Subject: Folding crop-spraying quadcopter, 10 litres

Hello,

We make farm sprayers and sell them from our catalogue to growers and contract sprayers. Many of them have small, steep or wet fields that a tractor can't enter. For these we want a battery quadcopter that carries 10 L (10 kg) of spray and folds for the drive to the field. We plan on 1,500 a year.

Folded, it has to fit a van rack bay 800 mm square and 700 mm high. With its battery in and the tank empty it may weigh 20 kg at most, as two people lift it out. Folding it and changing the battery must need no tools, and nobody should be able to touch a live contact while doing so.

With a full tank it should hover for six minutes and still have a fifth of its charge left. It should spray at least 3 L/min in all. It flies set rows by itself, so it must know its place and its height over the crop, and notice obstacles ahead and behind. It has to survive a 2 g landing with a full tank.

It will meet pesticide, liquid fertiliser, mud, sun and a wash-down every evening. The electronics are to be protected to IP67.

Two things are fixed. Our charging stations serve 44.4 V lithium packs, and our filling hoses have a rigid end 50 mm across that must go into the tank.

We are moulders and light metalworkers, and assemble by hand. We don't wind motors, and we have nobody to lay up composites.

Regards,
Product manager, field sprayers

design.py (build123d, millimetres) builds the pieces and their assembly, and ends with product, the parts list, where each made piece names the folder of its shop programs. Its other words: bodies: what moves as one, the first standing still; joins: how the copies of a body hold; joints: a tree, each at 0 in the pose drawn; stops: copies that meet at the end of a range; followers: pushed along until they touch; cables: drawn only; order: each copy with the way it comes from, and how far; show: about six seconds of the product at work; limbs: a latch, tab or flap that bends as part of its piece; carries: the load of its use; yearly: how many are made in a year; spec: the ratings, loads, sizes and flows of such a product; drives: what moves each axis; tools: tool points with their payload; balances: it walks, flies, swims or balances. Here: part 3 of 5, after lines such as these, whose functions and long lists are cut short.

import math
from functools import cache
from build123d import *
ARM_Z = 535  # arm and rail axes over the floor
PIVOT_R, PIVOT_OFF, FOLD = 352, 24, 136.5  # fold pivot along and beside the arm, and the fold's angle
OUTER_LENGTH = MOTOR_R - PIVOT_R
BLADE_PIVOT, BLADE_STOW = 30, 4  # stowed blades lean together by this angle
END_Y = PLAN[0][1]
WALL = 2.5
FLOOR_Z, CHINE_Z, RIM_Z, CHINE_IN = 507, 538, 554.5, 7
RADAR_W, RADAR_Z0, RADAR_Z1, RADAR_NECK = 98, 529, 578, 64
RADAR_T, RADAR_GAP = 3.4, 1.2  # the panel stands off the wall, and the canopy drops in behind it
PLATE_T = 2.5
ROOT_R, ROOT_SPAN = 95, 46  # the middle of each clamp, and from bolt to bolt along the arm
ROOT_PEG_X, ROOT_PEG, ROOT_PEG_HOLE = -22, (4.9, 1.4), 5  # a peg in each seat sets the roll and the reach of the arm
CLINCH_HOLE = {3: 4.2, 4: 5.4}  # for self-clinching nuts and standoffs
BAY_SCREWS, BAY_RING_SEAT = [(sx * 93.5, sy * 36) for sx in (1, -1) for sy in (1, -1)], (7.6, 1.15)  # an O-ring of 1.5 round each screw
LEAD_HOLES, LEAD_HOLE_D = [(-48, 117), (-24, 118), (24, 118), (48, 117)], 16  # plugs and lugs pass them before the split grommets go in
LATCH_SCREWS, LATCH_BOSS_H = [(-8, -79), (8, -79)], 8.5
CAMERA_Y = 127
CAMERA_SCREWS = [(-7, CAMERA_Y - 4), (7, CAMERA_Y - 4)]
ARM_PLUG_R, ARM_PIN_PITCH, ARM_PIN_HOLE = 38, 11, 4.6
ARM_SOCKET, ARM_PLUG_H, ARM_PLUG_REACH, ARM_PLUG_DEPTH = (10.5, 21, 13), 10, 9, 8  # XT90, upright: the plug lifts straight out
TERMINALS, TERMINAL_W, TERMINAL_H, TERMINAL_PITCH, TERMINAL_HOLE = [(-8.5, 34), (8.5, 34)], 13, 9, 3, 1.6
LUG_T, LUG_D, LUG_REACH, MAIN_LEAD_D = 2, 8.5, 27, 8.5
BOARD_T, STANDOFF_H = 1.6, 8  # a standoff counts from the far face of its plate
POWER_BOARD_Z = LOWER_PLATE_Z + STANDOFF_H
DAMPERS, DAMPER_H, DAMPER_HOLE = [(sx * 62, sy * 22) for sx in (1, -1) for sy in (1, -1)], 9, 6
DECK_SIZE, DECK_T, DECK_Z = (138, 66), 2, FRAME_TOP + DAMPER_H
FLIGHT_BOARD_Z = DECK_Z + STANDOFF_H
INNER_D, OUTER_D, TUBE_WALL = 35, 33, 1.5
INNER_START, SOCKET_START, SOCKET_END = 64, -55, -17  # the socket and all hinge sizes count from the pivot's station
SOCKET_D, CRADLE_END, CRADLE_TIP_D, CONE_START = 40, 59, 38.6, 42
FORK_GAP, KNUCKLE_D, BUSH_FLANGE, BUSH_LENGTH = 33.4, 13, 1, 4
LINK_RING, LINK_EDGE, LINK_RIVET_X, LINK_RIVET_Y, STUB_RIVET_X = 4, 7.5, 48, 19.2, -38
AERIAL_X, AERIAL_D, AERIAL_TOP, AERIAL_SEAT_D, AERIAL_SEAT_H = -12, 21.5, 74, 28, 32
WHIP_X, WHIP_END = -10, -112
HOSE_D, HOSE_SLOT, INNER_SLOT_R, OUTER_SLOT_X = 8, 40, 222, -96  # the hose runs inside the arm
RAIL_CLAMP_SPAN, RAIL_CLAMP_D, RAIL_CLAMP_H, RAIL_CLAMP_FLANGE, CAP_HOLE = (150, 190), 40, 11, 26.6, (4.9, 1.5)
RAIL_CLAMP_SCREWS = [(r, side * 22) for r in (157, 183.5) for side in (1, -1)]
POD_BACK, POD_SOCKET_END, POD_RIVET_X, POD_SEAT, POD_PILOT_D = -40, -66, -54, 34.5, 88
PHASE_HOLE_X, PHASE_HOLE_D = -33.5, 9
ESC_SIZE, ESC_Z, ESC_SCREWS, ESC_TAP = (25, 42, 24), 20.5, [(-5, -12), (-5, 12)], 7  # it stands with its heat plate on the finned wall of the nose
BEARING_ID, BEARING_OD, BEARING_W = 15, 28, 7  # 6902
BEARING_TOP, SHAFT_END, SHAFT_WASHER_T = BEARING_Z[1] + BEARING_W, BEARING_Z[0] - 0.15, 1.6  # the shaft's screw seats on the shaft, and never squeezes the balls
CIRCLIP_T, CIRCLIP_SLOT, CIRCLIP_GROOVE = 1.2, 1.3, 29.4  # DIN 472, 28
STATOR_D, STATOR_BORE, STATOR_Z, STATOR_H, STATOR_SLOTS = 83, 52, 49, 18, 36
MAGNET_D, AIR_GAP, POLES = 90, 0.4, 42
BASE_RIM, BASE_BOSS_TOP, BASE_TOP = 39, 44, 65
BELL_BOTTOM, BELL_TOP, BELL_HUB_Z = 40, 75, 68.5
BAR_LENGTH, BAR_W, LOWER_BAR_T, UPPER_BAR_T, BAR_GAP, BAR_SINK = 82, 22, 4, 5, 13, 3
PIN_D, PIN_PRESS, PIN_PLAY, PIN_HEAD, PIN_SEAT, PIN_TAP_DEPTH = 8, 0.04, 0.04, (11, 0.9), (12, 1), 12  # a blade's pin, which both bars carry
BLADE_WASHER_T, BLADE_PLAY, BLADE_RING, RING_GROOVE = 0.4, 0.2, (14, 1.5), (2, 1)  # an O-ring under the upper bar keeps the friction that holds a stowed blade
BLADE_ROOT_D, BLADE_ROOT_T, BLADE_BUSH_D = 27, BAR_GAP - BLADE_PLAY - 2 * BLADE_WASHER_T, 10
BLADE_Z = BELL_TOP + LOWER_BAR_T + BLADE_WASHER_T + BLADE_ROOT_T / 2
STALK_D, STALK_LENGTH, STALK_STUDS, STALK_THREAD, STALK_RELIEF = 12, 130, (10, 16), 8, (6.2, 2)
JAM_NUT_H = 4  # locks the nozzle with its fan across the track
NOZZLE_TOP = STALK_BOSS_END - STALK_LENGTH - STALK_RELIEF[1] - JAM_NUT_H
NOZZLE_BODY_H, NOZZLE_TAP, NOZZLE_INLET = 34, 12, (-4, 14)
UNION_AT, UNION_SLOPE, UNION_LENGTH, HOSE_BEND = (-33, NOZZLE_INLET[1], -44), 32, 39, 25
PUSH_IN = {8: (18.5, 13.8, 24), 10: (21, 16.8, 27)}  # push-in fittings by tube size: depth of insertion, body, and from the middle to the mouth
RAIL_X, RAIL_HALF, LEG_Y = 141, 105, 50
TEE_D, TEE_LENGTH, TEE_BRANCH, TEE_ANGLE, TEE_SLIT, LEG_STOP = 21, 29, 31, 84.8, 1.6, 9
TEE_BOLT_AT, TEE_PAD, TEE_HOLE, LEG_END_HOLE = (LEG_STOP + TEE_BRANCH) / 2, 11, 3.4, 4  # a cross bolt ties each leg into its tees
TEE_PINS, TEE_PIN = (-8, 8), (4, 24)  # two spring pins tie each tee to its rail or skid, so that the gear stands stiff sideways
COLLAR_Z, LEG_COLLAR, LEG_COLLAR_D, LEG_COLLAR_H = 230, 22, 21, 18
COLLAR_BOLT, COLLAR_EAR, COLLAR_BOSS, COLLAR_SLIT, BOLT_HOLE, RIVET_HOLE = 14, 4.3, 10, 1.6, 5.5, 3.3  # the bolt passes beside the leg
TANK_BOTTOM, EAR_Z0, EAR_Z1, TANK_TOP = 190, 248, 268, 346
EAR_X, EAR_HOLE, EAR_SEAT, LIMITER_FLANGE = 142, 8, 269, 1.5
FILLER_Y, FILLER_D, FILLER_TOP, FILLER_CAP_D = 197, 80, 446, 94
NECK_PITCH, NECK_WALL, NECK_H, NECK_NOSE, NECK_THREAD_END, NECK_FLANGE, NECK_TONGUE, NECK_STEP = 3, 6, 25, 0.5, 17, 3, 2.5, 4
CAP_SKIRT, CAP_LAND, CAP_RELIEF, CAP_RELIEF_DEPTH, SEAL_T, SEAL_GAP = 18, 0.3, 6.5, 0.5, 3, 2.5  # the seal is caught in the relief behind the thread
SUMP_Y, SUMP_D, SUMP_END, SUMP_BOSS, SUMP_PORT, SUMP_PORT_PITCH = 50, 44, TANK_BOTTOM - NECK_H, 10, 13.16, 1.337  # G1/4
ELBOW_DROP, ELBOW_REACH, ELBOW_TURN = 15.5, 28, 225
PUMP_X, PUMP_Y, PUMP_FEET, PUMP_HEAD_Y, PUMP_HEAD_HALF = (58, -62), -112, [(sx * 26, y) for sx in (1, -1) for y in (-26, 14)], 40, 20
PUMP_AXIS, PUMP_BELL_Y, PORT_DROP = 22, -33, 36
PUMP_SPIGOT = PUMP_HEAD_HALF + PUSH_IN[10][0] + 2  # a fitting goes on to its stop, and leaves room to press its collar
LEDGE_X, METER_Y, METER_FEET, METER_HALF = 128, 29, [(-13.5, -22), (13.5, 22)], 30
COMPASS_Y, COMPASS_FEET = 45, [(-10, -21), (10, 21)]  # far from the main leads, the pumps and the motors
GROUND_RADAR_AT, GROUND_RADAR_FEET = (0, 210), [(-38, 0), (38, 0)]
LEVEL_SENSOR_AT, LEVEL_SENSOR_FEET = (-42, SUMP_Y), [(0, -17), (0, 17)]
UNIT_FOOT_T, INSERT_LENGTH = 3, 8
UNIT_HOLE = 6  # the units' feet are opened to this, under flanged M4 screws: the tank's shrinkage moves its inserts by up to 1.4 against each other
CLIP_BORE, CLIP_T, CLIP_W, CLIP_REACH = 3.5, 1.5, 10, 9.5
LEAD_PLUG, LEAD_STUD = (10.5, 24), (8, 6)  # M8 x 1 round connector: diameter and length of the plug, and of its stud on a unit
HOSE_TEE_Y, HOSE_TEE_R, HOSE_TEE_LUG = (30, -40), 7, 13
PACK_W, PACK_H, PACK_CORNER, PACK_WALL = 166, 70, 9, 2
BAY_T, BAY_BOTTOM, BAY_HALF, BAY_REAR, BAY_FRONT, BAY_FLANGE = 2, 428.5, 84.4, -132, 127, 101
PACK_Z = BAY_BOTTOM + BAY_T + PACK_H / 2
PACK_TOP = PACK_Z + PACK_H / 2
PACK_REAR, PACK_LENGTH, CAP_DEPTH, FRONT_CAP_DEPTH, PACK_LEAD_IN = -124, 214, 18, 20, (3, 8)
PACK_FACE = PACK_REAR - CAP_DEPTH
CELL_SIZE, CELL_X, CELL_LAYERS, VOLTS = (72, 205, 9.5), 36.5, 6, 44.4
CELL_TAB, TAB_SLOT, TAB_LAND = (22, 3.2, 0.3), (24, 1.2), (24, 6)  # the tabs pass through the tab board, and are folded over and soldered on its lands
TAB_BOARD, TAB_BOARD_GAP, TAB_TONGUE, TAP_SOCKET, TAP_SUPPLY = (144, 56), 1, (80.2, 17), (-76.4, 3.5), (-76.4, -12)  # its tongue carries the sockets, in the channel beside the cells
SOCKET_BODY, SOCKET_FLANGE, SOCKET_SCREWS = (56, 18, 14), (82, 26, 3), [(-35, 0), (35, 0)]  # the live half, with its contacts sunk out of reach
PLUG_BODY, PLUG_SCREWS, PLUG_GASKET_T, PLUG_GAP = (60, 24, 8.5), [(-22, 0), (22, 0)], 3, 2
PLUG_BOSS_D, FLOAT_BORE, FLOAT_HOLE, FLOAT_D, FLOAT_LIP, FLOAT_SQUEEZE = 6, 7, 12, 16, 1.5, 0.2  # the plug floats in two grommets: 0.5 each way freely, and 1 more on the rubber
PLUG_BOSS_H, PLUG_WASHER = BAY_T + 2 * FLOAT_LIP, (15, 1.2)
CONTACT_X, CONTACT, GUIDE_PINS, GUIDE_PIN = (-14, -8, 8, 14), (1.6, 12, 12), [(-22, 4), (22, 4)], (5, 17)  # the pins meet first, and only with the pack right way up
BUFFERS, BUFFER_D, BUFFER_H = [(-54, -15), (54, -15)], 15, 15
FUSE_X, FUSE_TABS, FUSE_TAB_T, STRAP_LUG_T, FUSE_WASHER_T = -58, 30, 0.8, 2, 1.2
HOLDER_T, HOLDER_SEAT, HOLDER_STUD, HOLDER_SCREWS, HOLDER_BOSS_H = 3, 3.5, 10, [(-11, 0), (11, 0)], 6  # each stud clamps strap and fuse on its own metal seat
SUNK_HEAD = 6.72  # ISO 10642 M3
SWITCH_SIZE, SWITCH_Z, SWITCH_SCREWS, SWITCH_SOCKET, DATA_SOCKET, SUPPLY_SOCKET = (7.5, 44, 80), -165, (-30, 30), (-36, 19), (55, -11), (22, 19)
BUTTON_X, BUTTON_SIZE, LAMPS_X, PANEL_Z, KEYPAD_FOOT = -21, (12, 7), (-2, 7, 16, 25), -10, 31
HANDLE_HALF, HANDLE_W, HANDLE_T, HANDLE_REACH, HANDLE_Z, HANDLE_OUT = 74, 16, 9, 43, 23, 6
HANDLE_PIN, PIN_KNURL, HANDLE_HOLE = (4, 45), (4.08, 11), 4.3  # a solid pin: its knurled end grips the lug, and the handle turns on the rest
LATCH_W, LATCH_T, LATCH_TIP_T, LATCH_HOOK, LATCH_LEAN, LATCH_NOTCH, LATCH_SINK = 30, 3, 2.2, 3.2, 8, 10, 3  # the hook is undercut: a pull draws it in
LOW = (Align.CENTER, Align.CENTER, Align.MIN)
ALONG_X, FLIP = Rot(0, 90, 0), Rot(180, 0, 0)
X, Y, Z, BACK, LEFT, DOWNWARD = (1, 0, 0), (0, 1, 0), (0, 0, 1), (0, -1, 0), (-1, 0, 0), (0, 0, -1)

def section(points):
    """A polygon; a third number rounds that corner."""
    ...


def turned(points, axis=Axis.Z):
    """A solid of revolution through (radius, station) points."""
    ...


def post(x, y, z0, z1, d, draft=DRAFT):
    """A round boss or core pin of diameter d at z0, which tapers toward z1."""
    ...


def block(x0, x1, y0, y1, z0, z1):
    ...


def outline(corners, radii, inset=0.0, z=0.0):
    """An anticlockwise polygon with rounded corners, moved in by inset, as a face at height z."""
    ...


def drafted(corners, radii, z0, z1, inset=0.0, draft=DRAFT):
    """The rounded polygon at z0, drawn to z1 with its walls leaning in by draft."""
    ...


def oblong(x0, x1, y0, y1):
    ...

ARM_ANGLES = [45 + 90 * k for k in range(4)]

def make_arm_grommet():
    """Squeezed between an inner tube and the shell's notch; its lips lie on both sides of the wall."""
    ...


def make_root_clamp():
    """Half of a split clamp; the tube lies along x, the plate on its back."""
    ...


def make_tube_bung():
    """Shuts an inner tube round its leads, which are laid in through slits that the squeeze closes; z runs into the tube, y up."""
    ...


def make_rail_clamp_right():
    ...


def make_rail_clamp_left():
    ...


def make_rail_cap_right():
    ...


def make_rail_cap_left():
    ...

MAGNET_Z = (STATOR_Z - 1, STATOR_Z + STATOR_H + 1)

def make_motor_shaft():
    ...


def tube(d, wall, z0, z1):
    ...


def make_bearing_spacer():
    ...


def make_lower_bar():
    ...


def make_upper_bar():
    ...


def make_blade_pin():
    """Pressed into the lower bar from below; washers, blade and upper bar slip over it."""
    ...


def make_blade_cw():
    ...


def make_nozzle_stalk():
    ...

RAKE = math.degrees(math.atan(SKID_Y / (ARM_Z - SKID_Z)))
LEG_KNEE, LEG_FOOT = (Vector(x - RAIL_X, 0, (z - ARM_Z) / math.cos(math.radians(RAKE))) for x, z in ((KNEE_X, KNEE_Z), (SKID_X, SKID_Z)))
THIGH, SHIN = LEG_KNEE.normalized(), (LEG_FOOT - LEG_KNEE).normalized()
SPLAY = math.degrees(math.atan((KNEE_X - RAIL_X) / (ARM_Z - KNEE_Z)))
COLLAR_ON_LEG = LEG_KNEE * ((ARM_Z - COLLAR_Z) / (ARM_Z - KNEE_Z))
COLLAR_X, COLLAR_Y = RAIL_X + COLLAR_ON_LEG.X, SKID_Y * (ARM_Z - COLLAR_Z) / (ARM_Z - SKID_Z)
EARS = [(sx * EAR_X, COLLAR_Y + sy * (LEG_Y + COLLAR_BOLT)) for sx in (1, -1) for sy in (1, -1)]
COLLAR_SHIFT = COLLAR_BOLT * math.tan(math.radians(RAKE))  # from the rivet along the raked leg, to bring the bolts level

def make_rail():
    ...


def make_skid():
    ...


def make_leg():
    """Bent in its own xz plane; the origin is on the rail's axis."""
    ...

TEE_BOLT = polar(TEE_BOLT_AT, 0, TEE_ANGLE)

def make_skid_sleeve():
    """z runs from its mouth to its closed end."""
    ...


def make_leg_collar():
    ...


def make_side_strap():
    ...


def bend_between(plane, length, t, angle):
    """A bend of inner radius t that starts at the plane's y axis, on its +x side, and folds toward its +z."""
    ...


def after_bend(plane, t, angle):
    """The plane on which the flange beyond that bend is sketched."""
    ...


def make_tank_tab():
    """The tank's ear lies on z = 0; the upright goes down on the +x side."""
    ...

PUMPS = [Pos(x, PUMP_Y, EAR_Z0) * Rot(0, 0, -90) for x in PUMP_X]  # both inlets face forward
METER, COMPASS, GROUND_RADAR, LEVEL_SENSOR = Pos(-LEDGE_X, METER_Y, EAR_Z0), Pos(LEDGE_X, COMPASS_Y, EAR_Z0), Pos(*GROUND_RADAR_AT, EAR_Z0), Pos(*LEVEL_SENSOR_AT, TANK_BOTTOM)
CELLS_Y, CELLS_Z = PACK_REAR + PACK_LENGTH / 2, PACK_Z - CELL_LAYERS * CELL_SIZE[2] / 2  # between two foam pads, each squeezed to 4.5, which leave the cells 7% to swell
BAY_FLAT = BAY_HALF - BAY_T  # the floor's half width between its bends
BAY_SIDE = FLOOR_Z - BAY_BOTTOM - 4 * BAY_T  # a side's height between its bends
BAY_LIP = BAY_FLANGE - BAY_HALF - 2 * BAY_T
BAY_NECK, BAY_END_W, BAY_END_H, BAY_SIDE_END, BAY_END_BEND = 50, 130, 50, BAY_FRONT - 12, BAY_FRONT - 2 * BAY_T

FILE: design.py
BAY_SIDE_CORNERS = [(0, BAY_REAR), (BAY_SIDE - 5, BAY_REAR), (BAY_SIDE - 5, -BAY_NECK - 5), (BAY_SIDE, -BAY_NECK), (BAY_SIDE, BAY_NECK), (BAY_SIDE - 5, BAY_NECK + 5), (BAY_SIDE - 5, 70), (20, BAY_SIDE_END), (0, BAY_SIDE_END)]
BAY_WINDOWS = [((0, -62), (116, 84)), ((0, 40), (116, 84))]
BAY_SIDE_WINDOWS = [((32, -78), (34, 56)), ((32, 0), (34, 70))]


def bay_panel(corners, windows=(), holes=()):
    with BuildSketch() as panel:
        Polygon(*corners, align=None)
        for place, size in windows:
            with Locations(place):
                RectangleRounded(*size, 10, mode=Mode.SUBTRACT)
        for place, d in holes:
            with Locations(place):
                Circle(d / 2, mode=Mode.SUBTRACT)
    return panel.sketch


def bay_floor():
    return bay_panel([(-BAY_FLAT, BAY_REAR), (BAY_FLAT, BAY_REAR), (BAY_FLAT, BAY_SIDE_END), (BAY_END_W / 2, BAY_END_BEND), (-BAY_END_W / 2, BAY_END_BEND), (-BAY_FLAT, BAY_SIDE_END)], BAY_WINDOWS)


def bay_side():
    return bay_panel(BAY_SIDE_CORNERS, BAY_SIDE_WINDOWS)


def bay_lip():
    return bay_panel(oblong(0, BAY_LIP, -BAY_NECK, BAY_NECK), (), [((x - BAY_HALF - 2 * BAY_T, y), 4.5) for x, y in BAY_SCREWS if x > 0])


def bay_end():
    return bay_panel(oblong(0, BAY_END_H, -BAY_END_W / 2, BAY_END_W / 2), (), [((PACK_Z - BAY_BOTTOM - 2 * BAY_T + up, x), d) for places, d in ((PLUG_SCREWS, FLOAT_HOLE), (BUFFERS, 4.5)) for x, up in places])


def make_battery_bay():
    """A bent tray; z = 0 is its underside."""
    t = BAY_T
    side = Plane((BAY_FLAT, 0, 0), x_dir=(1, 0, 0), z_dir=(0, 0, 1))
    wall = after_bend(side, t, 90)
    turn = Plane(wall.from_local_coords((BAY_SIDE, 0, t)), x_dir=wall.x_dir, z_dir=-wall.z_dir)
    front = Plane((0, BAY_END_BEND, 0), x_dir=(0, 1, 0), z_dir=(0, 0, 1))
    with BuildPart() as bay:
        add(bend_between(side.shift_origin((BAY_FLAT, (BAY_REAR + BAY_SIDE_END) / 2, 0)), BAY_SIDE_END - BAY_REAR, t, 90))
        extrude(wall * bay_side(), amount=t)
        add(bend_between(turn, 2 * BAY_NECK, t, 90))
        extrude(after_bend(turn, t, 90) * bay_lip(), amount=t)
        mirror(about=Plane.YZ)
        extrude(bay_floor(), amount=t)
        add(bend_between(front, BAY_END_W, t, 90))
        extrude(after_bend(front, t, 90) * bay_end(), amount=t)
    return bay.part


LATCH_Z = PACK_TOP + 0.5  # the arm's underside
LATCH_CATCH = PACK_FACE + LATCH_NOTCH - 0.4
LATCH_TAB = (LATCH_CATCH - 11, LATCH_Z + 5)  # the end of the thumb tab
LATCH_ROOT, LATCH_END = LATCH_SCREWS[0][1] - 5.5, LATCH_SCREWS[0][1] + 6.5


def make_battery_latch():
    """A springy tongue whose hook drops into the notch of the battery's cap; a thumb lifts it."""
    lean = math.tan(math.radians(LATCH_LEAN))
    hook, top, (end, lip) = PACK_TOP - LATCH_HOOK, LATCH_Z + LATCH_T, LATCH_TAB
    with BuildPart() as latch:
        with BuildSketch(Plane.YZ):
            Polygon((LATCH_END, LATCH_Z), (LATCH_END, top), (LATCH_ROOT, top), (LATCH_CATCH - 3, LATCH_Z + LATCH_TIP_T), (end, lip + 1), (end, lip - 1), (LATCH_CATCH - 5, LATCH_Z), (LATCH_CATCH - 1.2, hook), (LATCH_CATCH + LATCH_HOOK * lean, hook),
                    (LATCH_CATCH - (LATCH_Z - PACK_TOP) * lean, LATCH_Z), align=None)
        extrude(amount=LATCH_W / 2, both=True)
        with BuildSketch(Plane.XY.offset(hook)):  # the tab's round corners
            add(section([(-LATCH_W / 2, end, 6), (LATCH_W / 2, end, 6), (LATCH_W / 2, LATCH_END), (-LATCH_W / 2, LATCH_END)]))
        extrude(amount=FLOOR_Z + 1 - hook, mode=Mode.INTERSECT)
        add([post(x, y, top - 0.5, FLOOR_Z, 9.5) for x, y in LATCH_SCREWS])
        add([post(x, y, LATCH_Z, z, d, 0) for x, y in LATCH_SCREWS for z, d in ((FLOOR_Z, 3.2), (LATCH_Z + LATCH_SINK, 6))], mode=Mode.SUBTRACT)
    return latch.part


# ---- Bought parts ----


def screw(d, length, head, height, key, dome=False):
    with BuildPart() as part:
        crown_in = 0.22 * head if dome else 0.05 * head
        add(turned([(0, -length), (0.38 * d, -length), (d / 2, 0.12 * d - length), (d / 2, 0), (head / 2, 0), (head / 2, 0.25 * height if dome else 0.9 * height), (head / 2 - crown_in, height), (0, height)]))
        with BuildSketch(Plane.XY.offset(height)):
            RegularPolygon(key / 2, 6, major_radius=False)
        extrude(amount=-0.55 * height, mode=Mode.SUBTRACT)
    return part.part


def make_cap_screw(d, length):
    """ISO 4762."""
    return screw(d, length, {3: 5.5, 4: 7, 5: 8.5}[d], d, {3: 2.5, 4: 3, 5: 4}[d])


def make_button_screw(d, length):
    """ISO 7380."""
    return screw(d, length, 1.9 * d if d < 6 else 10.5, 0.55 * d, {3: 2, 4: 2.5, 5: 3, 6: 4}[d], True)


def make_unit_screw():
    """ISO 7380-2 M4 x 10: a button head on a flange of 9.4 x 0.6."""
    with BuildPart() as part:
        add([make_button_screw(4, 10), post(0, 0, 0, 0.6, 9.4, 0)])
    return part.part


def make_tapping_screw(length):
    with BuildPart() as part:
        add(turned([(0, -length), (0.3, -length), (1.45, 2.3 - length), (1.45, 0), (2.75, 0), (2.75, 1.4), (1.8, 2.4), (0, 2.4)]))
        with BuildSketch(Plane.XY.offset(2.4)):
            Rectangle(3, 0.7)
            Rectangle(0.7, 3)
        extrude(amount=-1.2, mode=Mode.SUBTRACT)
    return part.part


def make_lock_nut(d):
    """ISO 7040."""
    flats, body, height = {3: (5.5, 2.4, 4), 5: (8, 4.7, 6.2)}[d]
    with BuildPart() as nut:
        with BuildSketch():
            RegularPolygon(flats / 2, 6, major_radius=False)
        extrude(amount=body)
        add(post(0, 0, body, height, flats - 0.5, 20))
        add(post(0, 0, 0, height, d, 0), mode=Mode.SUBTRACT)
    return nut.part


def make_switch_screw():
    """ISO 10642 M3 x 6; z = 0 is the top of its head."""
    with BuildPart() as part:
        add(turned([(0, -6), (1.2, -6), (1.5, -5.7), (1.5, -1.86), (SUNK_HEAD / 2, 0), (0, 0)]))
        with BuildSketch():
            RegularPolygon(2 / 2, 6, major_radius=False)
        extrude(amount=-1.1, mode=Mode.SUBTRACT)
    return part.part


def make_clinch_nut(d):
    shank, (body, height) = CLINCH_HOLE[d] / 2, {3: (6.3, 1.5), 4: (7.9, 2)}[d]
    return turned([(d / 2, -0.9), (shank, -0.9), (shank, 0), (body / 2, 0), (body / 2, height), (d / 2, height)])


def make_nut(d, flats, height):
    with BuildPart() as nut:
        with BuildSketch():
            RegularPolygon(flats / 2, 6, major_radius=False)
            Circle(d / 2, mode=Mode.SUBTRACT)
        extrude(amount=height)
    return nut.part


def make_standoff():
    """Self-clinching, M3."""
    return tube(CLINCH_HOLE[3], (CLINCH_HOLE[3] - 3) / 2, 0, STANDOFF_H)


def make_limiter():
    """Takes a tank bolt's squeeze off the polyethylene; its flange lies on z = 0."""
    r, length = EAR_HOLE / 2 - 0.5, EAR_SEAT - EAR_Z0
    return turned([(2.7, -length), (r, -length), (r, 0), (7.5, 0), (7.5, LIMITER_FLANGE), (2.7, LIMITER_FLANGE)])


def make_blind_rivet(grip, sunk=False):
    """3.2 mm, as set."""
    head = [(0, 0), (3, 0), (1.6, -0.85)] if sunk else [(0, 1.1), (1.5, 1), (3.2, 0.4), (3.2, 0), (1.6, 0)]
    return turned([*head, (1.6, -grip), (2.3, -grip - 0.8), (1.8, -grip - 2.4), (0, -grip - 2.4)])


def make_pivot_bush():
    """5 x 7 x 5, flange 11 x 1, which lies on z = 0."""
    return turned([(2.53, -BUSH_LENGTH), (3.5, -BUSH_LENGTH), (3.5, 0), (5.5, 0), (5.5, BUSH_FLANGE), (2.53, BUSH_FLANGE)])


def carbon_tube(d, x0, x1, slot, holes):
    with BuildPart() as part:
        add(tube(d, TUBE_WALL, x0, x1).moved(ALONG_X))
        with BuildSketch():
            with Locations((slot, 0)):
                SlotOverall(HOSE_SLOT, HOSE_D + 2)
        extrude(amount=-d, mode=Mode.SUBTRACT)
        add([Solid.make_cylinder(hole / 2, d, Plane((x, 0, 0), z_dir=way)) for x, way, hole in holes], mode=Mode.SUBTRACT)
    return part.part


def make_slot_edging(d):
    """A rubber U that guards the hose from the edge of its slot in a tube of diameter d."""
    r = d / 2
    with BuildPart() as edging:
        for size, outer, wall in ((3, r + 0.7, 0.7), (0, r, TUBE_WALL), (1.6, r - TUBE_WALL, 0.7)):
            with BuildSketch(mode=Mode.PRIVATE) as ring:
                SlotOverall(HOSE_SLOT + size, HOSE_D + 2 + size)
                SlotOverall(HOSE_SLOT - 1.4, HOSE_D + 0.6, mode=Mode.SUBTRACT)
            add(Solid.extrude(ring.face(), (0, 0, -d)) & tube(2 * outer, wall, -HOSE_SLOT, HOSE_SLOT).moved(ALONG_X))
    return edging.part


def make_inner_tube():
    return carbon_tube(INNER_D, INNER_START, PIVOT_R + SOCKET_END, INNER_SLOT_R, [(PIVOT_R + STUB_RIVET_X, (0, 0, -1), RIVET_HOLE), *[(ROOT_R + ROOT_PEG_X, (0, 0, s), ROOT_PEG_HOLE) for s in (1, -1)]])


def make_outer_tube():
    return carbon_tube(OUTER_D, LINK_RING, OUTER_LENGTH + POD_BACK, OUTER_LENGTH + OUTER_SLOT_X, [(LINK_RIVET_X, (0, 1, 0), RIVET_HOLE), (OUTER_LENGTH + POD_RIVET_X, (0, 0, -1), RIVET_HOLE)])


def make_aerial():
    with BuildPart() as aerial:
        add(post(0, 0, SOCKET_D / 2 - 0.4, AERIAL_TOP, AERIAL_D, 0))
        fillet(aerial.edges().filter_by(GeomType.CIRCLE), 1.5)  # its foot is rounded like its top
    return aerial.part


def make_whip():
    return turned([(0, -17.5), (4, -17.5), (4, -42), (3.2, -48), (2.8, WHIP_END + 1.5), (1.6, WHIP_END), (0, WHIP_END)])


def make_stator():
    """Laminated core with 36 wound teeth."""
    with BuildPart() as stator:
        with BuildSketch(Plane.XY.offset(STATOR_Z)):
            Circle(STATOR_D / 2)
            Circle(STATOR_BORE / 2, mode=Mode.SUBTRACT)
            with PolarLocations(STATOR_D / 2, STATOR_SLOTS, 180 / STATOR_SLOTS):
                Rectangle(3, 1.6, mode=Mode.SUBTRACT)
        extrude(amount=STATOR_H)
        with BuildSketch(Plane.XY.offset(STATOR_Z - 4)):
            with PolarLocations(34.5, STATOR_SLOTS):
                Rectangle(10, 4.8)
        extrude(amount=STATOR_H + 8)
    return stator.part

def make_magnet_ring():
    """Steel flux ring with its 42 magnets."""
    with BuildPart() as ring:
        with BuildSketch(Plane.XY.offset(MAGNET_Z[0])):
            Circle(MAGNET_D / 2)
            Circle(MAGNET_D / 2 - 1.4, mode=Mode.SUBTRACT)
            with PolarLocations(STATOR_D / 2 + AIR_GAP + 1, POLES):
                Rectangle(2, 5)
        extrude(amount=MAGNET_Z[1] - MAGNET_Z[0])
    return ring.part


def make_bearing_inner():
    return tube(19.2, (19.2 - BEARING_ID) / 2, 0, BEARING_W)


def make_bearing_outer():
    r = BEARING_OD / 2
    return turned([(9.7, 0.3), (11.9, 0.3), (11.9, 0), (r, 0), (r, BEARING_W), (11.9, BEARING_W), (11.9, BEARING_W - 0.3), (9.7, BEARING_W - 0.3)])


def make_bore_circlip():
    with BuildPart() as ring:
        with BuildSketch():
            Circle(CIRCLIP_GROOVE / 2)
            with Locations((0, -0.6)):
                Circle(CIRCLIP_GROOVE / 2 - 2.3, mode=Mode.SUBTRACT)
            with Locations((0, -11.8)):
                Rectangle(13, 3.4)
            Circle(CIRCLIP_GROOVE / 2, mode=Mode.INTERSECT)
            Rectangle(5.4, CIRCLIP_GROOVE, align=(Align.CENTER, Align.MAX), mode=Mode.SUBTRACT)
            with Locations((-4.6, -11.8), (4.6, -11.8)):
                Circle(1, mode=Mode.SUBTRACT)
        extrude(amount=CIRCLIP_T)
    return ring.part


def make_shaft_washer():
    return tube(18, 5.8, 0, SHAFT_WASHER_T)


def make_blade_washer():
    return tube(20, 5.8, 0, BLADE_WASHER_T)


def make_blade_bush():
    """8 x 10 x 12, as pressed into its H7 bore; it stands on z = 0, with its joint on -y."""
    wall, lead_in = (BLADE_BUSH_D - PIN_D) / 2, 0.6
    with BuildPart() as bush:
        Cylinder(BLADE_BUSH_D / 2, BLADE_ROOT_T, align=LOW)
        chamfer(bush.edges().filter_by(GeomType.CIRCLE), lead_in, lead_in * math.tan(math.radians(20)), reference=bush.faces().filter_by(GeomType.CYLINDER)[0])
        Cylinder(PIN_D / 2, 3 * BLADE_ROOT_T, mode=Mode.SUBTRACT)
        chamfer(bush.edges().filter_by(GeomType.CIRCLE).filter_by(lambda e: abs(e.radius - PIN_D / 2) < 0.01), 0.2 * wall)
        with Locations((0, -BLADE_BUSH_D / 2, 0)):
            Box(0.18, BLADE_BUSH_D, 3 * BLADE_ROOT_T, mode=Mode.SUBTRACT)  # the joint
    return bush.part


def cased(length, width, height, corner=3):
    with BuildPart() as case:
        with BuildSketch():
            RectangleRounded(length, width, corner)
        extrude(amount=height)
        chamfer(case.edges().group_by(Axis.Z)[-1], 0.8)
    return case.part


def make_motor_controller():
    """Its heat plate lies on z = 0."""
    with BuildPart() as controller:
        add(cased(*ESC_SIZE))
        add([post(x, y, 0, ESC_TAP, 3, 0) for x, y in ESC_SCREWS], mode=Mode.SUBTRACT)
    return controller.part


def make_nozzle_body():
    """Hangs from z = 0; the anti-drip valve's cap points to -x."""
    with BuildPart() as body:
        add(turned([(STALK_THREAD / 2, 0), (8, 0), (8, -6), (9, -7), (9, -24), (10.5, -25), (10.5, -NOZZLE_BODY_H), (0, -NOZZLE_BODY_H), (0, -NOZZLE_TAP), (STALK_THREAD / 2, -NOZZLE_TAP)]))
        add(turned([(0, -4.5), (7.6, -4.5), (7.6, -15), (10.8, -15), (10.8, -28), (7, -28), (6.5, -38), (0, -38)], Axis.X).moved(Pos(0, 0, -17)))
        with Locations(Pos(-21.5, 0, -17) * Rot(-30, 0, 0)):
            Box(12, 30, 5)
            Box(12, 5, 30)
        add([post(*NOZZLE_INLET, -PUSH_IN[HOSE_D][0] - 3, 0, 13, 0), block(NOZZLE_INLET[0] - 3, 2, 5, NOZZLE_INLET[1], -19, -9)])
        add(post(*NOZZLE_INLET, 1, -PUSH_IN[HOSE_D][0], HOSE_D - 0.1, 0), mode=Mode.SUBTRACT)
    return body.part


def make_nozzle_cap():
    """Quarter-turn cap with its flat-fan tip."""
    with BuildPart() as cap:
        add(turned([(0, 0), (12.5, 0), (12.5, -11), (7, -13), (5, -19), (0, -19)]))
        with Locations((0, 0, -7)):
            Box(2.5, 40, 8)
        with Locations((0, 0, -19)):
            Box(1, 12, 4, mode=Mode.SUBTRACT)
    return cap.part


UNION_STOP = UNION_LENGTH / 2 - PUSH_IN[HOSE_D][0]


def make_hose_union():
    half = UNION_LENGTH / 2 - 4
    mouth = lambda s: [(3, s * UNION_STOP), (HOSE_D / 2 - 0.05, s * UNION_STOP), (HOSE_D / 2 - 0.05, s * (half - 3)), (5.6, s * (half - 3)), (5.6, s * (half - 1.5)), (5, s * (half - 1.5)), (5, s * half), (6.5, s * half), (6.5, s * 5), (5.3, s * 3)]
    return turned(mouth(-1) + mouth(1)[::-1], Axis.X)


def make_union_collar():
    return turned([(HOSE_D / 2 + 0.1, -3), (5.1, -3), (5.55, -1.5), (4.95, -1.5), (4.95, 1), (6.8, 1), (6.8, 4), (HOSE_D / 2 + 0.1, 4)], Axis.X)


def make_nozzle_hose():
    """From the union down into the nozzle's inlet."""
    way = Vector(1, 0, 0).rotate(Axis.Y, UNION_SLOPE)
    start, corner = (Vector(UNION_AT) + way * s for s in (UNION_STOP, (NOZZLE_INLET[0] - UNION_AT[0]) / way.X))
    with BuildPart() as hose:
        with BuildLine():
            path = FilletPolyline(start, corner, (*NOZZLE_INLET, NOZZLE_TOP - PUSH_IN[HOSE_D][0]), radius=HOSE_BEND)
        with BuildSketch(Plane(start, x_dir=(0, 1, 0), z_dir=way)):
            Circle(HOSE_D / 2)
            Circle(HOSE_D / 2 - 1.25, mode=Mode.SUBTRACT)
        sweep(path=path)
    return hose.part


def push_in_fitting(*legs):
    """Its legs meet at the origin; each, given by its way and its tube's size, takes the tube in to a stop."""
    hub = max(PUSH_IN[d][1] for _, d in legs) + 0.2
    with BuildPart() as fitting:
        Box(hub, hub, hub)
        fillet(edges(), 2)
        add([Solid.make_cylinder(PUSH_IN[d][1] / 2, PUSH_IN[d][2] - hub / 4, Plane(Vector(along) * hub / 4, z_dir=along)) for along, d in legs])
        Box(6.4, 6.4, 6.4, mode=Mode.SUBTRACT)
        for along, d in legs:
            depth, _, reach = PUSH_IN[d]
            add(turned([(0, 0), (3, 0), (3, reach - depth), (d / 2, reach - depth), (d / 2, reach), (0, reach)]).moved(Plane((0, 0, 0), z_dir=along).location), mode=Mode.SUBTRACT)
    return fitting.part


def make_suction_tee():
    """Its branch, on +x, goes onto the first pump's inlet."""
    return push_in_fitting((X, 10), (Y, 10), (BACK, 10))


def make_suction_elbow():
    return push_in_fitting((X, 10), (BACK, 10))


def make_hose_tee():
    with BuildPart() as tee:
        add([push_in_fitting((X, HOSE_D), (Y, HOSE_D), (LEFT, HOSE_D)), drafted(oblong(-5, 5, -HOSE_TEE_LUG - 6, -4), 3, -HOSE_TEE_R, UNIT_FOOT_T - HOSE_TEE_R, 0, 0)])
        add(post(0, -HOSE_TEE_LUG, -HOSE_TEE_R, 0, 4.5, 0), mode=Mode.SUBTRACT)
    return tee.part


def make_sump_elbow():
    """G1/4 stud up from z = 0; the hose leaves toward -y."""
    depth, body, _ = PUSH_IN[10]
    leg = lambda d, start: Solid.make_cylinder(d / 2, ELBOW_REACH - start, Plane((0, -start, -ELBOW_DROP), z_dir=BACK))
    with BuildPart() as elbow:
        with BuildSketch():
            RegularPolygon(17 / 2, 6, major_radius=False)
        extrude(amount=-5.5)
        add([post(0, 0, 0, 7, SUMP_PORT, 0), post(0, 0, -5.5, -ELBOW_DROP - 9, body + 0.1, 0), leg(body - 0.2, 0)])
        add([post(0, 0, 7, -ELBOW_DROP - 4.5, 8, 0), leg(7.5, 0), leg(10, ELBOW_REACH - depth)], mode=Mode.SUBTRACT)
    return elbow.part


# Where each unit under the tank has its connector; z points out of it
PUMP_LEAD, METER_LEAD, COMPASS_LEAD = Pos(21, -6, -PUMP_AXIS) * ALONG_X, Pos(0, 18, -14) * Rot(-90, 0, 0), Pos(0, 16, -14) * Rot(-90, 0, 0)
GROUND_RADAR_LEAD, LEVEL_SENSOR_LEAD = Pos(32, 13, -10) * ALONG_X, Pos(-13, 0, -9) * Rot(0, -90, 0)


def lead_stud(place):
    return turned([(0, -4), (5, -4), (5, 0), (LEAD_STUD[0] / 2, 0), (LEAD_STUD[0] / 2, LEAD_STUD[1]), (0, LEAD_STUD[1])]).moved(place)


def make_lead_plug():
    (d, length), (thread, depth) = LEAD_PLUG, LEAD_STUD
    return turned([(thread / 2, 0), (d / 2, 0), (d / 2, 9), (4.3, 9), (4.3, length - 7), (2.8, length), (0, length), (0, depth + 1), (thread / 2, depth + 1)])


def make_lead_clip():
    """A P-clip, drawn closed: the lead runs along y, beside the screw."""
    r = CLIP_BORE / 2 + CLIP_T
    with BuildPart() as clip:
        with BuildSketch(Plane.XZ):
            Polygon(*oblong(-CLIP_REACH, CLIP_W / 2, 0, 2 * CLIP_T), align=None)
            with Locations((-CLIP_REACH, r)):
                Circle(r)
                Circle(CLIP_BORE / 2, mode=Mode.SUBTRACT)
        extrude(amount=CLIP_W / 2, both=True)
        Hole(4.4 / 2)
    return clip.part


def make_reducer():
    """A reducing elbow: the pump's spigot goes into its -x leg, the hose leaves upward."""
    return push_in_fitting((LEFT, 10), (Z, HOSE_D))


def make_pump():
    """Brushless motor along y, diaphragm head at its front; it draws on -x and delivers on +x."""
    head = oblong(-PUMP_HEAD_HALF, PUMP_HEAD_HALF, PUMP_HEAD_Y - PUMP_HEAD_HALF, PUMP_HEAD_Y + PUMP_HEAD_HALF)
    with BuildPart() as pump:
        add(drafted(oblong(-32, 32, -32, 20), 6, 0, -UNIT_FOOT_T, 0, 0))
        add([post(x, y, 0, -UNIT_FOOT_T, UNIT_HOLE, 0) for x, y in PUMP_FEET], mode=Mode.SUBTRACT)
        add([Solid.make_cylinder(20, 55, Plane((0, PUMP_BELL_Y, -PUMP_AXIS), z_dir=Y)), drafted(head, 6, -2, -PORT_DROP - 10, 0, 0)])
        with Locations(Pos(0, PUMP_HEAD_Y, -PORT_DROP) * ALONG_X):
            Cylinder(5.02, 2 * PUMP_SPIGOT)
            Cylinder(3, 2 * PUMP_SPIGOT, mode=Mode.SUBTRACT)
        add(lead_stud(PUMP_LEAD))
    return pump.part


def make_pump_rotor():
    return Solid.make_cylinder(19, 20, Plane((0, PUMP_BELL_Y - 0.3, -PUMP_AXIS), z_dir=(0, -1, 0)))


def make_flow_meter():
    """The liquid passes along y, between two push-in ports."""
    depth, body, _ = PUSH_IN[10]
    with BuildPart() as meter:
        add([drafted(oblong(-19, 19, -28, 28), 6, 0, -UNIT_FOOT_T, 0, 0), post(0, 0, 0, -PORT_DROP - 10, 34, 0)])
        add([post(x, y, 0, -UNIT_FOOT_T, UNIT_HOLE, 0) for x, y in METER_FEET], mode=Mode.SUBTRACT)
        with Locations(Pos(0, 0, -PORT_DROP) * Rot(90, 0, 0)):
            Cylinder(body / 2, 2 * METER_HALF)
            Cylinder(3.5, 2 * METER_HALF, mode=Mode.SUBTRACT)
            with Locations((0, 0, METER_HALF - depth / 2), (0, 0, depth / 2 - METER_HALF)):
                Cylinder(10 / 2, depth, mode=Mode.SUBTRACT)
        add(lead_stud(METER_LEAD))
    return meter.part


def make_compass():
    with BuildPart() as compass:
        add([drafted(oblong(-16, 16, -27, 27), 6, 0, -UNIT_FOOT_T, 0, 0), drafted(oblong(-12, 12, -15, 15), 3, -UNIT_FOOT_T, -21, 0, 2), lead_stud(COMPASS_LEAD)])
        add([post(x, y, 0, -UNIT_FOOT_T, UNIT_HOLE, 0) for x, y in COMPASS_FEET], mode=Mode.SUBTRACT)
    return compass.part


def make_ground_radar():
    with BuildPart() as radar:
        add([drafted(oblong(-44, 44, -24, 24), 6, 0, -UNIT_FOOT_T, 0, 0), drafted(oblong(-31, 31, -23, 23), 5, -UNIT_FOOT_T, -18, 0, 5), lead_stud(GROUND_RADAR_LEAD)])
        add([post(x, y, 0, -UNIT_FOOT_T, UNIT_HOLE, 0) for x, y in GROUND_RADAR_FEET], mode=Mode.SUBTRACT)
    return radar.part


def make_obstacle_radar():
    """Its flat aerial panel stands outside the wall on +y, its electronics inside; the neck lies in the shell's notch."""
    back = END_Y + RADAR_GAP
    with BuildPart() as radar:
        add(block(-RADAR_W / 2, RADAR_W / 2, back, back + RADAR_T, RADAR_Z0, RADAR_Z1))
        chamfer(radar.edges().group_by(Axis.Y)[-1] + radar.edges().group_by(Axis.Y)[0], 0.6)  # the inner ones lead the canopy in
        add(block(2 - RADAR_W / 2, RADAR_W / 2 - 2, back + 1, back + RADAR_T - 1, RADAR_Z1 - 1.5, RADAR_Z1), mode=Mode.SUBTRACT)  # seam of its cover
        add(block(2 - RADAR_W / 2, RADAR_W / 2 - 2, END_Y + 0.1, back, RADAR_Z0 + 2, RIM_Z - 1))  # bed, which ends under the canopy's rim
        add(block(-RADAR_NECK / 2, RADAR_NECK / 2, END_Y - 3, END_Y + 0.1, CHINE_Z + 1, RIM_Z))
        add(block(-RADAR_NECK / 2 - 4, RADAR_NECK / 2 + 4, END_Y - 17, END_Y - 3, CHINE_Z + 1, RIM_Z - 1))
    return radar.part


def make_camera():
    with BuildPart() as camera:
        add([drafted(oblong(-13, 13, -10, 10), 2, 0, -20, 0, 0), Solid.make_cylinder(7, 7, Plane((0, 10, -10), z_dir=(0, 1, 0)))])
        add([post(x, y - CAMERA_Y, 0, -7, 3, 0) for x, y in CAMERA_SCREWS], mode=Mode.SUBTRACT)
    return camera.part


def make_rtk_receiver():
    return cased(62, 40, 16)


def make_radio():
    return cased(58, 38, 14)


def make_level_sensor():
    with BuildPart() as sensor:
        add([drafted(oblong(-7, 7, -23, 23), 6, 0, -UNIT_FOOT_T, 0, 0), post(0, 0, 0, -16, 24, 5), lead_stud(LEVEL_SENSOR_LEAD)])
        add([post(x, y, 0, -UNIT_FOOT_T, UNIT_HOLE, 0) for x, y in LEVEL_SENSOR_FEET], mode=Mode.SUBTRACT)
    return sensor.part


def make_damper():
    """A silicone ball that buttons into a hole at each end."""
    neck, top = DAMPER_HOLE / 2, DAMPER_H + DECK_T
    return turned([(1.5, -PLATE_T - 1.5), (neck + 1, -PLATE_T - 1.5), (neck + 1, -PLATE_T), (neck, -PLATE_T), (neck, 0), (5, 0), (6.5, DAMPER_H / 2), (5, DAMPER_H), (neck, DAMPER_H), (neck, top), (neck + 1, top), (neck + 1, top + 1.5), (1.5, top + 1.5)])


def make_lead_grommet():
    r, bore = LEAD_HOLE_D / 2, MAIN_LEAD_D / 2 + 0.1
    return turned([(bore, -1.5), (r + 1.5, -1.5), (r + 1.5, 0), (r, 0), (r, WALL), (r + 1.5, WALL), (r + 1.5, WALL + 1.5), (bore, WALL + 1.5)])


def make_phase_bush():
    r = PHASE_HOLE_D / 2
    return turned([(r - 1, POD_SEAT + 0.2), (r + 0.05, POD_SEAT + 0.2), (r + 0.05, BASE_RIM), (r + 0.6, BASE_RIM), (r + 0.6, BASE_RIM + 1), (r - 1, BASE_RIM + 1)])


def keyed_shell(inset, z0, z1):
    """The XT90's outline, long across y; the chamfered end is its key."""
    x, y = ARM_SOCKET[0] / 2 - inset, ARM_SOCKET[1] / 2 - inset
    with BuildPart() as shell:
        with BuildSketch(Plane.XY.offset(z0)):
            Polygon((-x, -y), (x, -y), (x, y - 2.5), (x - 2.5, y), (2.5 - x, y), (-x, y - 2.5), align=None)
        extrude(amount=z1 - z0)
    return shell.part


def make_arm_socket():
    with BuildPart() as socket:
        add(keyed_shell(0, 0, ARM_SOCKET[2]))
        add(keyed_shell(1, ARM_SOCKET[2] - ARM_PLUG_DEPTH, ARM_SOCKET[2]), mode=Mode.SUBTRACT)
    return socket.part


def make_arm_plug():
    """z = 0 is the socket's mouth; the leads leave its angled cover toward -x, the middle of the board."""
    with BuildPart() as plug:
        add([keyed_shell(0.98, -ARM_PLUG_DEPTH, 0), keyed_shell(0, 0, ARM_PLUG_H)])
        add([Solid.make_cylinder(3.5, ARM_PLUG_REACH, Plane((0, side * ARM_PIN_PITCH / 2, ARM_PLUG_H / 2), z_dir=LEFT)) for side in (1, -1)])
    return plug.part


def make_main_terminal():
    with BuildPart() as terminal:
        Box(TERMINAL_W, TERMINAL_W, TERMINAL_H, align=LOW)
        add(post(0, 0, 0, TERMINAL_H, 6, 0), mode=Mode.SUBTRACT)
    return terminal.part


def make_cable_lug():
    """Its palm lies on z = 0; the lead leaves toward +y."""
    barrel = lambda d, start: Solid.make_cylinder(d / 2, LUG_REACH - start, Plane((0, start, LUG_D / 2), z_dir=(0, 1, 0)))
    with BuildPart() as lug:
        add([drafted(oblong(-6, 6, -6, 13), 4, 0, LUG_T, 0, 0), barrel(LUG_D, 11)])
        add([post(0, 0, 0, LUG_T, 6.4, 0), barrel(5.8, 13.5)], mode=Mode.SUBTRACT)
    return lug.part


def make_fuse_holder():
    """Its base lies on z = 0; two M5 studs with their seats are moulded into it."""
    studs = [(0, side * FUSE_TABS / 2) for side in (1, -1)]
    with BuildPart() as holder:
        with BuildSketch():
            SlotCenterToCenter(FUSE_TABS, 16, rotation=90)
            SlotCenterToCenter(2 * HOLDER_SCREWS[1][0], 8)
        extrude(amount=HOLDER_T)
        add([post(x, y, 0, HOLDER_BOSS_H, 7, 0) for x, y in HOLDER_SCREWS] + [post(x, y, 0, z, d, 0) for x, y in studs for z, d in ((HOLDER_SEAT, 13), (HOLDER_SEAT + HOLDER_STUD, 5))])
        add([post(x, y, 0, HOLDER_BOSS_H, 3, 0) for x, y in HOLDER_SCREWS], mode=Mode.SUBTRACT)
    return holder.part


def make_strap_lug():
    """The pressed end of a flexible strap, which leaves toward +x."""
    with BuildPart() as lug:
        with BuildSketch():
            add(outline(oblong(-6.5, 12, -6.5, 6.5), 2))
            Circle(5.3 / 2, mode=Mode.SUBTRACT)
        extrude(amount=STRAP_LUG_T)
    return lug.part


def make_pack_fuse():
    """Bolt-down fuse; its tabs lie along y, on z = 0."""
    with BuildPart() as fuse:
        add([block(-6, 6, -8, 8, -2, 5), drafted(oblong(-6, 6, -20.5, 20.5), 2, 0, FUSE_TAB_T, 0, 0)])
        add([post(0, side * FUSE_TABS / 2, -1, 2, 5.3, 0) for side in (1, -1)], mode=Mode.SUBTRACT)
    return fuse.part


def make_pack_switch():
    """Its heat plate lies on x = 0."""
    thick, high, long = SWITCH_SIZE
    with BuildPart() as switch:
        Box(thick, high, long, align=(Align.MIN, Align.CENTER, Align.CENTER))
        add([Solid.make_cylinder(1.5, 6, Plane((0, 0, z), z_dir=(1, 0, 0))) for z in SWITCH_SCREWS], mode=Mode.SUBTRACT)
    return switch.part


def make_neck_seal(d):
    return tube(d + 2 * CAP_RELIEF_DEPTH, NECK_WALL + CAP_RELIEF_DEPTH, -SEAL_T, 0)


def make_breather():
    return turned([(0, -3), (2.7, -3), (3.45, 0), (2.97, 0), (2.97, WALL), (6, WALL), (5.5, WALL + 2), (0, WALL + 2)])


def make_strainer():
    """Its flange lies between the neck's rim and the seal."""
    # The mesh over its windows is left out
    r = SUMP_D / 2 - NECK_WALL - 0.2
    with BuildPart() as strainer:
        add(turned([(r - 0.5, -0.3), (r + 2, -0.3), (r + 2, 0), (r, 0), (r, 8), (12, 40), (0, 40), (0, 39.4), (11.5, 39.4), (r - 0.5, 8)]))
        with PolarLocations(r - 2, 6):
            with Locations((0, 0, 24)):
                Box(8, 9, 26, mode=Mode.SUBTRACT)
    return strainer.part


def make_insert(d):
    return tube(d + 1, 0.5, -INSERT_LENGTH, 0)


def make_cell():
    # Its tabs are drawn straight, as sold
    with BuildPart() as cell:
        Box(*CELL_SIZE, align=LOW)
        fillet(cell.edges().filter_by(Axis.Y), 1.5)
        with Locations([(side * CELL_SIZE[0] / 4, (CELL_SIZE[1] + CELL_TAB[1]) / 2, CELL_SIZE[2] / 2) for side in (1, -1)]):
            Box(*CELL_TAB)
    return cell.part


def make_guide_pad(size):
    with BuildPart() as pad:
        Box(*size, align=LOW)
    return pad.part


def make_float_grommet():
    """Its groove lies in the bay's end wall, from z = 0."""
    bore, waist, r, lip = FLOAT_BORE / 2, FLOAT_HOLE / 2, FLOAT_D / 2, FLOAT_LIP + FLOAT_SQUEEZE
    return turned([(bore, -lip), (r, -lip), (r, 0), (waist, 0), (waist, BAY_T), (r, BAY_T), (r, BAY_T + lip), (bore, BAY_T + lip)])


def make_battery_plug():
    """The aircraft's half, dead when it is bare; z = 0 is its face, with blades and guide pins on the -z side."""
    (width, height, depth), (d, length) = PLUG_BODY, GUIDE_PIN
    with BuildPart() as plug:
        Box(width, height, depth, align=LOW)
        add([block(x - CONTACT[0] / 2, x + CONTACT[0] / 2, -CONTACT[1] / 2, CONTACT[1] / 2, -CONTACT[2], 0) for x in CONTACT_X])
        add([turned([(0, 0), (d / 2, 0), (d / 2, 3 - length), (d / 2 - 1.5, -length), (0, -length)]).moved(Pos(x, y)) for x, y in GUIDE_PINS])
        add([post(x, y, depth, depth + PLUG_BOSS_H, PLUG_BOSS_D, 0) for x, y in PLUG_SCREWS])  # steel sleeves, on which its screws seat
        add([post(x, y, depth + PLUG_BOSS_H, depth + PLUG_BOSS_H - 9, 4, 0) for x, y in PLUG_SCREWS], mode=Mode.SUBTRACT)
    return plug.part


def make_battery_socket():
    """z = 0 is the back of its flange. Its sprung contacts begin 3 behind the face, and float in their slots."""
    face, pin = SOCKET_FLANGE[2], GUIDE_PIN[0] + 0.3
    with BuildPart() as socket:
        Box(*SOCKET_FLANGE, align=LOW)
        with Locations(FLIP):
            Box(*SOCKET_BODY, align=LOW)
        add([block(x - CONTACT[0] / 2 - 0.4, x + CONTACT[0] / 2 + 0.4, -CONTACT[1] / 2 - 0.5, CONTACT[1] / 2 + 0.5, face - CONTACT[2], face) for x in CONTACT_X], mode=Mode.SUBTRACT)
        with Locations(*[(x, y, face) for x, y in GUIDE_PINS]):
            CounterSinkHole(pin / 2, pin / 2 + 0.8, GUIDE_PIN[1] - 1, 90)
        add([post(x, y, 0, face, 3.2, 0) for x, y in SOCKET_SCREWS], mode=Mode.SUBTRACT)
    return socket.part


def make_bay_buffer():
    """Its tapped plate lies on z = 0."""
    r = BUFFER_D / 2
    return turned([(2, 0), (r, 0), (r, BUFFER_H - 1, 1), (r - 1.5, BUFFER_H), (0, BUFFER_H), (0, 5), (2, 5)])


def make_handle_pin():
    """Its knurl is drawn plain, as pressed into the lug."""
    (d, length), (knurl, grip) = HANDLE_PIN, PIN_KNURL
    return turned([(0, 0), (d / 2 - 0.4, 0), (knurl / 2, 0.8), (knurl / 2, grip), (d / 2 - 0.01, grip), (d / 2 - 0.01, length - 0.4), (d / 2 - 0.4, length), (0, length)])


def make_tee_pin():
    """As pressed into its holes; z = 0 is its middle."""
    r, half = TEE_PIN[0] / 2 + 0.02, TEE_PIN[1] / 2
    with BuildPart() as pin:
        add(turned([(r - 0.5, -half), (r - 0.25, -half), (r, 0.6 - half), (r, half - 0.6), (r - 0.25, half), (r - 0.5, half)]))
        add(block(0, r + 1, -0.2, 0.2, -half, half), mode=Mode.SUBTRACT)
    return pin.part


def make_o_ring(bore, cord):
    with BuildPart() as ring:
        Torus((bore + cord) / 2, cord / 2)
    return ring.part


# ---- Places ----

FOUR = range(4)
ROOTS = [Rot(0, 0, a) for a in ARM_ANGLES]
ARMS = [root * Pos(0, 0, ARM_Z) for root in ROOTS]
HINGES = [arm * Pos(PIVOT_R, 0, 0) for arm in ARMS]
OUTERS = [hinge * Pos(0, PIVOT_OFF) * Rot(0, 0, FOLD) * Pos(0, -PIVOT_OFF) for hinge in HINGES]
PODS = [outer * Pos(OUTER_LENGTH, 0, 0) for outer in OUTERS]
BLADES = [[pod * Pos(0, side * BLADE_PIVOT, BLADE_Z) * Rot(0, 0, 180 + side * BLADE_STOW) for side in (1, -1)] for pod in PODS]
BLADE_SEATS = [pod * Pos(0, side * BLADE_PIVOT, BELL_TOP + LOWER_BAR_T) for pod in PODS for side in (1, -1)]
UNIONS = [pod * Pos(UNION_AT) * Rot(0, UNION_SLOPE, 0) for pod in PODS]
LEGS = [Pos(sx * RAIL_X, sy * LEG_Y, ARM_Z) * Rot(RAKE, 0, 0) * Rot(0, 0, 90 - 90 * sx) for sx in (1, -1) for sy in (1, -1)]
PACK = Pos(0, PACK_REAR, PACK_Z) * Rot(90, 0, 0)
PACK_FRONT = PACK * Pos(0, 0, -PACK_LENGTH) * Rot(0, 180, 0)
HANDLE = PACK * Pos(0, HANDLE_Z, CAP_DEPTH + HANDLE_OUT) * Rot(90, 0, 0) * Rot(0, 180, 0)
KEYPAD, SWITCH = PACK * Pos(0, PANEL_Z, CAP_DEPTH - WALL), PACK * Pos(PACK_WALL - PACK_W / 2, 0, SWITCH_Z)
CELL_FRONT = PACK_FRONT * Pos(0, 0, (CELL_SIZE[1] - PACK_LENGTH) / 2 + TAB_BOARD_GAP)  # the tab board's underside
HOLDER = PACK_FRONT * Pos(FUSE_X, 0, FRONT_CAP_DEPTH - WALL) * FLIP
FUSE_STUDS = [HOLDER * Pos(0, side * FUSE_TABS / 2, HOLDER_SEAT) for side in (-1, 1)]
SOCKET = PACK_FRONT * Pos(0, 0, FRONT_CAP_DEPTH)
PLUG, BAY_END = SOCKET * Pos(0, 0, SOCKET_FLANGE[2] + PLUG_GAP), SOCKET * Pos(0, 0, BUFFER_H)
SUMP_CAP, FILLER_CAP = Pos(0, SUMP_Y, SUMP_END - SEAL_GAP) * FLIP, Pos(0, FILLER_Y, FILLER_TOP + SEAL_GAP)
HOSE_TEES = [Pos(0, y, TANK_TOP + HOSE_TEE_R) * Rot(0, 0, 180) for y in HOSE_TEE_Y]
SUMP_ELBOW = Pos(0, SUMP_Y, SUMP_END - SEAL_GAP - SUMP_BOSS) * Rot(0, 0, ELBOW_TURN)
INLETS, OUTLETS = ([pump * Pos(side * (PUMP_SPIGOT + PUSH_IN[10][2] - PUSH_IN[10][0]), PUMP_HEAD_Y, -PORT_DROP) for pump in PUMPS] for side in (-1, 1))  # the middles of the fittings
REDUCERS = [OUTLETS[0] * Rot(90, 0, 0), OUTLETS[1]]  # the right one points inward
LEAD_PLUGS = [*(pump * PUMP_LEAD for pump in PUMPS), COMPASS * COMPASS_LEAD, METER * METER_LEAD, GROUND_RADAR * GROUND_RADAR_LEAD, LEVEL_SENSOR * LEVEL_SENSOR_LEAD]
POWER_BOARD_TOP, FLIGHT_BOARD_TOP = POWER_BOARD_Z + BOARD_T, FLIGHT_BOARD_Z + BOARD_T
LUG_Z = POWER_BOARD_TOP + TERMINAL_H
WORLD = Location()


def at(place, x=0, y=0, z=0):
    return [round(v, 3) for v in (place * Pos(x, y, z)).position]


def way(place, x=0, y=0, z=0):
    return [round(v, 5) for v in ((place * Pos(x, y, z)).position - place.position).normalized()]


def tee_place(leg, point, branch, run):
    """Along its rail or skid, with the middle of its socket on the leg's axis."""
    toward = Vector(way(leg, *branch))
    shift = TEE_BOLT_AT * (toward.Y - run * math.cos(math.radians(TEE_ANGLE)))
    return Plane(Vector(at(leg, *point)) + Vector(0, shift, 0), x_dir=(0, run, 0), z_dir=Vector(0, run, 0).cross(toward)).location


def collar_place(leg, side, end):
    """With its ears toward the nearer end of the aircraft, and its bolt at the height of the tabs."""
    along = Vector(way(leg, *THIGH)) * -end
    return Plane(Vector(at(leg, *COLLAR_ON_LEG)) - along * COLLAR_SHIFT, x_dir=(math.cos(math.radians(SPLAY)), 0, side * math.sin(math.radians(SPLAY))), z_dir=along).location


TEES = [tee_place(leg, (0, 0, 0), THIGH, 1) for leg in LEGS] + [tee_place(leg, LEG_FOOT, -SHIN, -1) for leg in LEGS]
TEE_BOLTS = [tee * Pos(TEE_BOLT) * (WORLD if way(tee, 0, 0, 1)[0] * tee.position.X > 0 else FLIP) for tee in TEES]  # heads outward
RAILS, SKIDS = ([Pos((TEES[k].position + TEES[k + 1].position) / 2) * Rot(0, 0, turn) * Rot(90, 0, 0) for k, turn in ((first, 0), (first + 2, 180))] for first in (0, 4))
COLLARS = [collar_place(leg, side, end) for leg, (side, end) in zip(LEGS, ((1, 1), (1, -1), (-1, 1), (-1, -1)))]
LEG_BOLTS = [Plane((math.copysign(COLLAR_X, x), y, COLLAR_Z), x_dir=(0, 1, 0), z_dir=(math.copysign(math.cos(math.radians(SPLAY)), x), 0, math.sin(math.radians(SPLAY)))).location for x, y in EARS]  # z points outward
TABS = [Pos(x, y, EAR_Z0) * Rot(0, 0, 0 if x > 0 else 180) for x, y in EARS]
STRAPS = [LEG_BOLTS[k] * Pos(-LEG_Y - COLLAR_BOLT, 0, LEG_COLLAR / 2) for k in (0, 2)]
RAIL_SCREWS = [arm * Pos(r, y, -RAIL_CLAMP_H) * FLIP for arm in ARMS for r, y in RAIL_CLAMP_SCREWS]
CELLS = [Pos(sx * CELL_X, CELLS_Y, CELLS_Z + k * CELL_SIZE[2]) for k in range(CELL_LAYERS) for sx in (1, -1)]

if __name__ == "__main__":
    root_clamp, clinch_nut, canopy_nut, lock_nut, jam_nut, standoff, bush = make_root_clamp(), make_clinch_nut(4), make_clinch_nut(3), make_lock_nut(5), make_nut(STALK_THREAD, 13, JAM_NUT_H), make_standoff(), make_pivot_bush()

    bung, inner_edging, outer_edging, limiter, o_ring, blade_ring = make_tube_bung(), make_slot_edging(INNER_D), make_slot_edging(OUTER_D), make_limiter(), make_o_ring(4, 1.5), make_o_ring(*BLADE_RING)
    m3x8, m4x20, m3x25 = make_cap_screw(3, 8), make_cap_screw(4, 20), make_cap_screw(3, 25)
    unit_screw, m4x12, m4x16, m4x45 = make_unit_screw(), make_cap_screw(4, 12), make_button_screw(4, 16), make_button_screw(4, 45)
    m5x8, m5x35, m5x55, m6x10 = make_button_screw(5, 8), make_button_screw(5, 35), make_button_screw(5, 55), make_button_screw(6, 10)
    m3x8_button, m3x30, m4x6, m4x8, tee_nut, switch_screw = make_button_screw(3, 8), make_cap_screw(3, 30), make_button_screw(4, 6), make_button_screw(4, 8), make_lock_nut(3), make_switch_screw()
    short_tapper, long_tapper = make_tapping_screw(9.5), make_tapping_screw(13)
    stub_rivet, link_rivet, pod_rivet, collar_rivet = make_blind_rivet(4), make_blind_rivet(4.2, True), make_blind_rivet(4.3), make_blind_rivet(4.7)
    grommet, inner_tube, outer_tube, aerial, whip, lead_grommet = make_arm_grommet(), make_inner_tube(), make_outer_tube(), make_aerial(), make_whip(), make_lead_grommet()
    clamp_right, clamp_left, cap_right, cap_left = make_rail_clamp_right(), make_rail_clamp_left(), make_rail_cap_right(), make_rail_cap_left()
    stator, magnets, shaft, spacer, controller = make_stator(), make_magnet_ring(), make_motor_shaft(), make_bearing_spacer(), make_motor_controller()
    inner_ring, outer_ring, circlip, shaft_washer = make_bearing_inner(), make_bearing_outer(), make_bore_circlip(), make_shaft_washer()
    lower_bar, upper_bar, blade_cw, blade_pin, blade_washer = make_lower_bar(), make_upper_bar(), make_blade_cw(), make_blade_pin(), make_blade_washer()
    stalk, nozzle, nozzle_cap, nozzle_hose, union, union_collar, hose_tee_fitting = make_nozzle_stalk(), make_nozzle_body(), make_nozzle_cap(), make_nozzle_hose(), make_hose_union(), make_union_collar(), make_hose_tee()
    rail, skid, leg, foot, collar, strap, tab = make_rail(), make_skid(), make_leg(), make_skid_sleeve(), make_leg_collar(), make_side_strap(), make_tank_tab()
    pump, pump_rotor, insert, radar, damper, arm_plug, cell, handle_pin = make_pump(), make_pump_rotor(), make_insert(4), make_obstacle_radar(), make_damper(), make_arm_plug(), make_cell(), make_handle_pin()
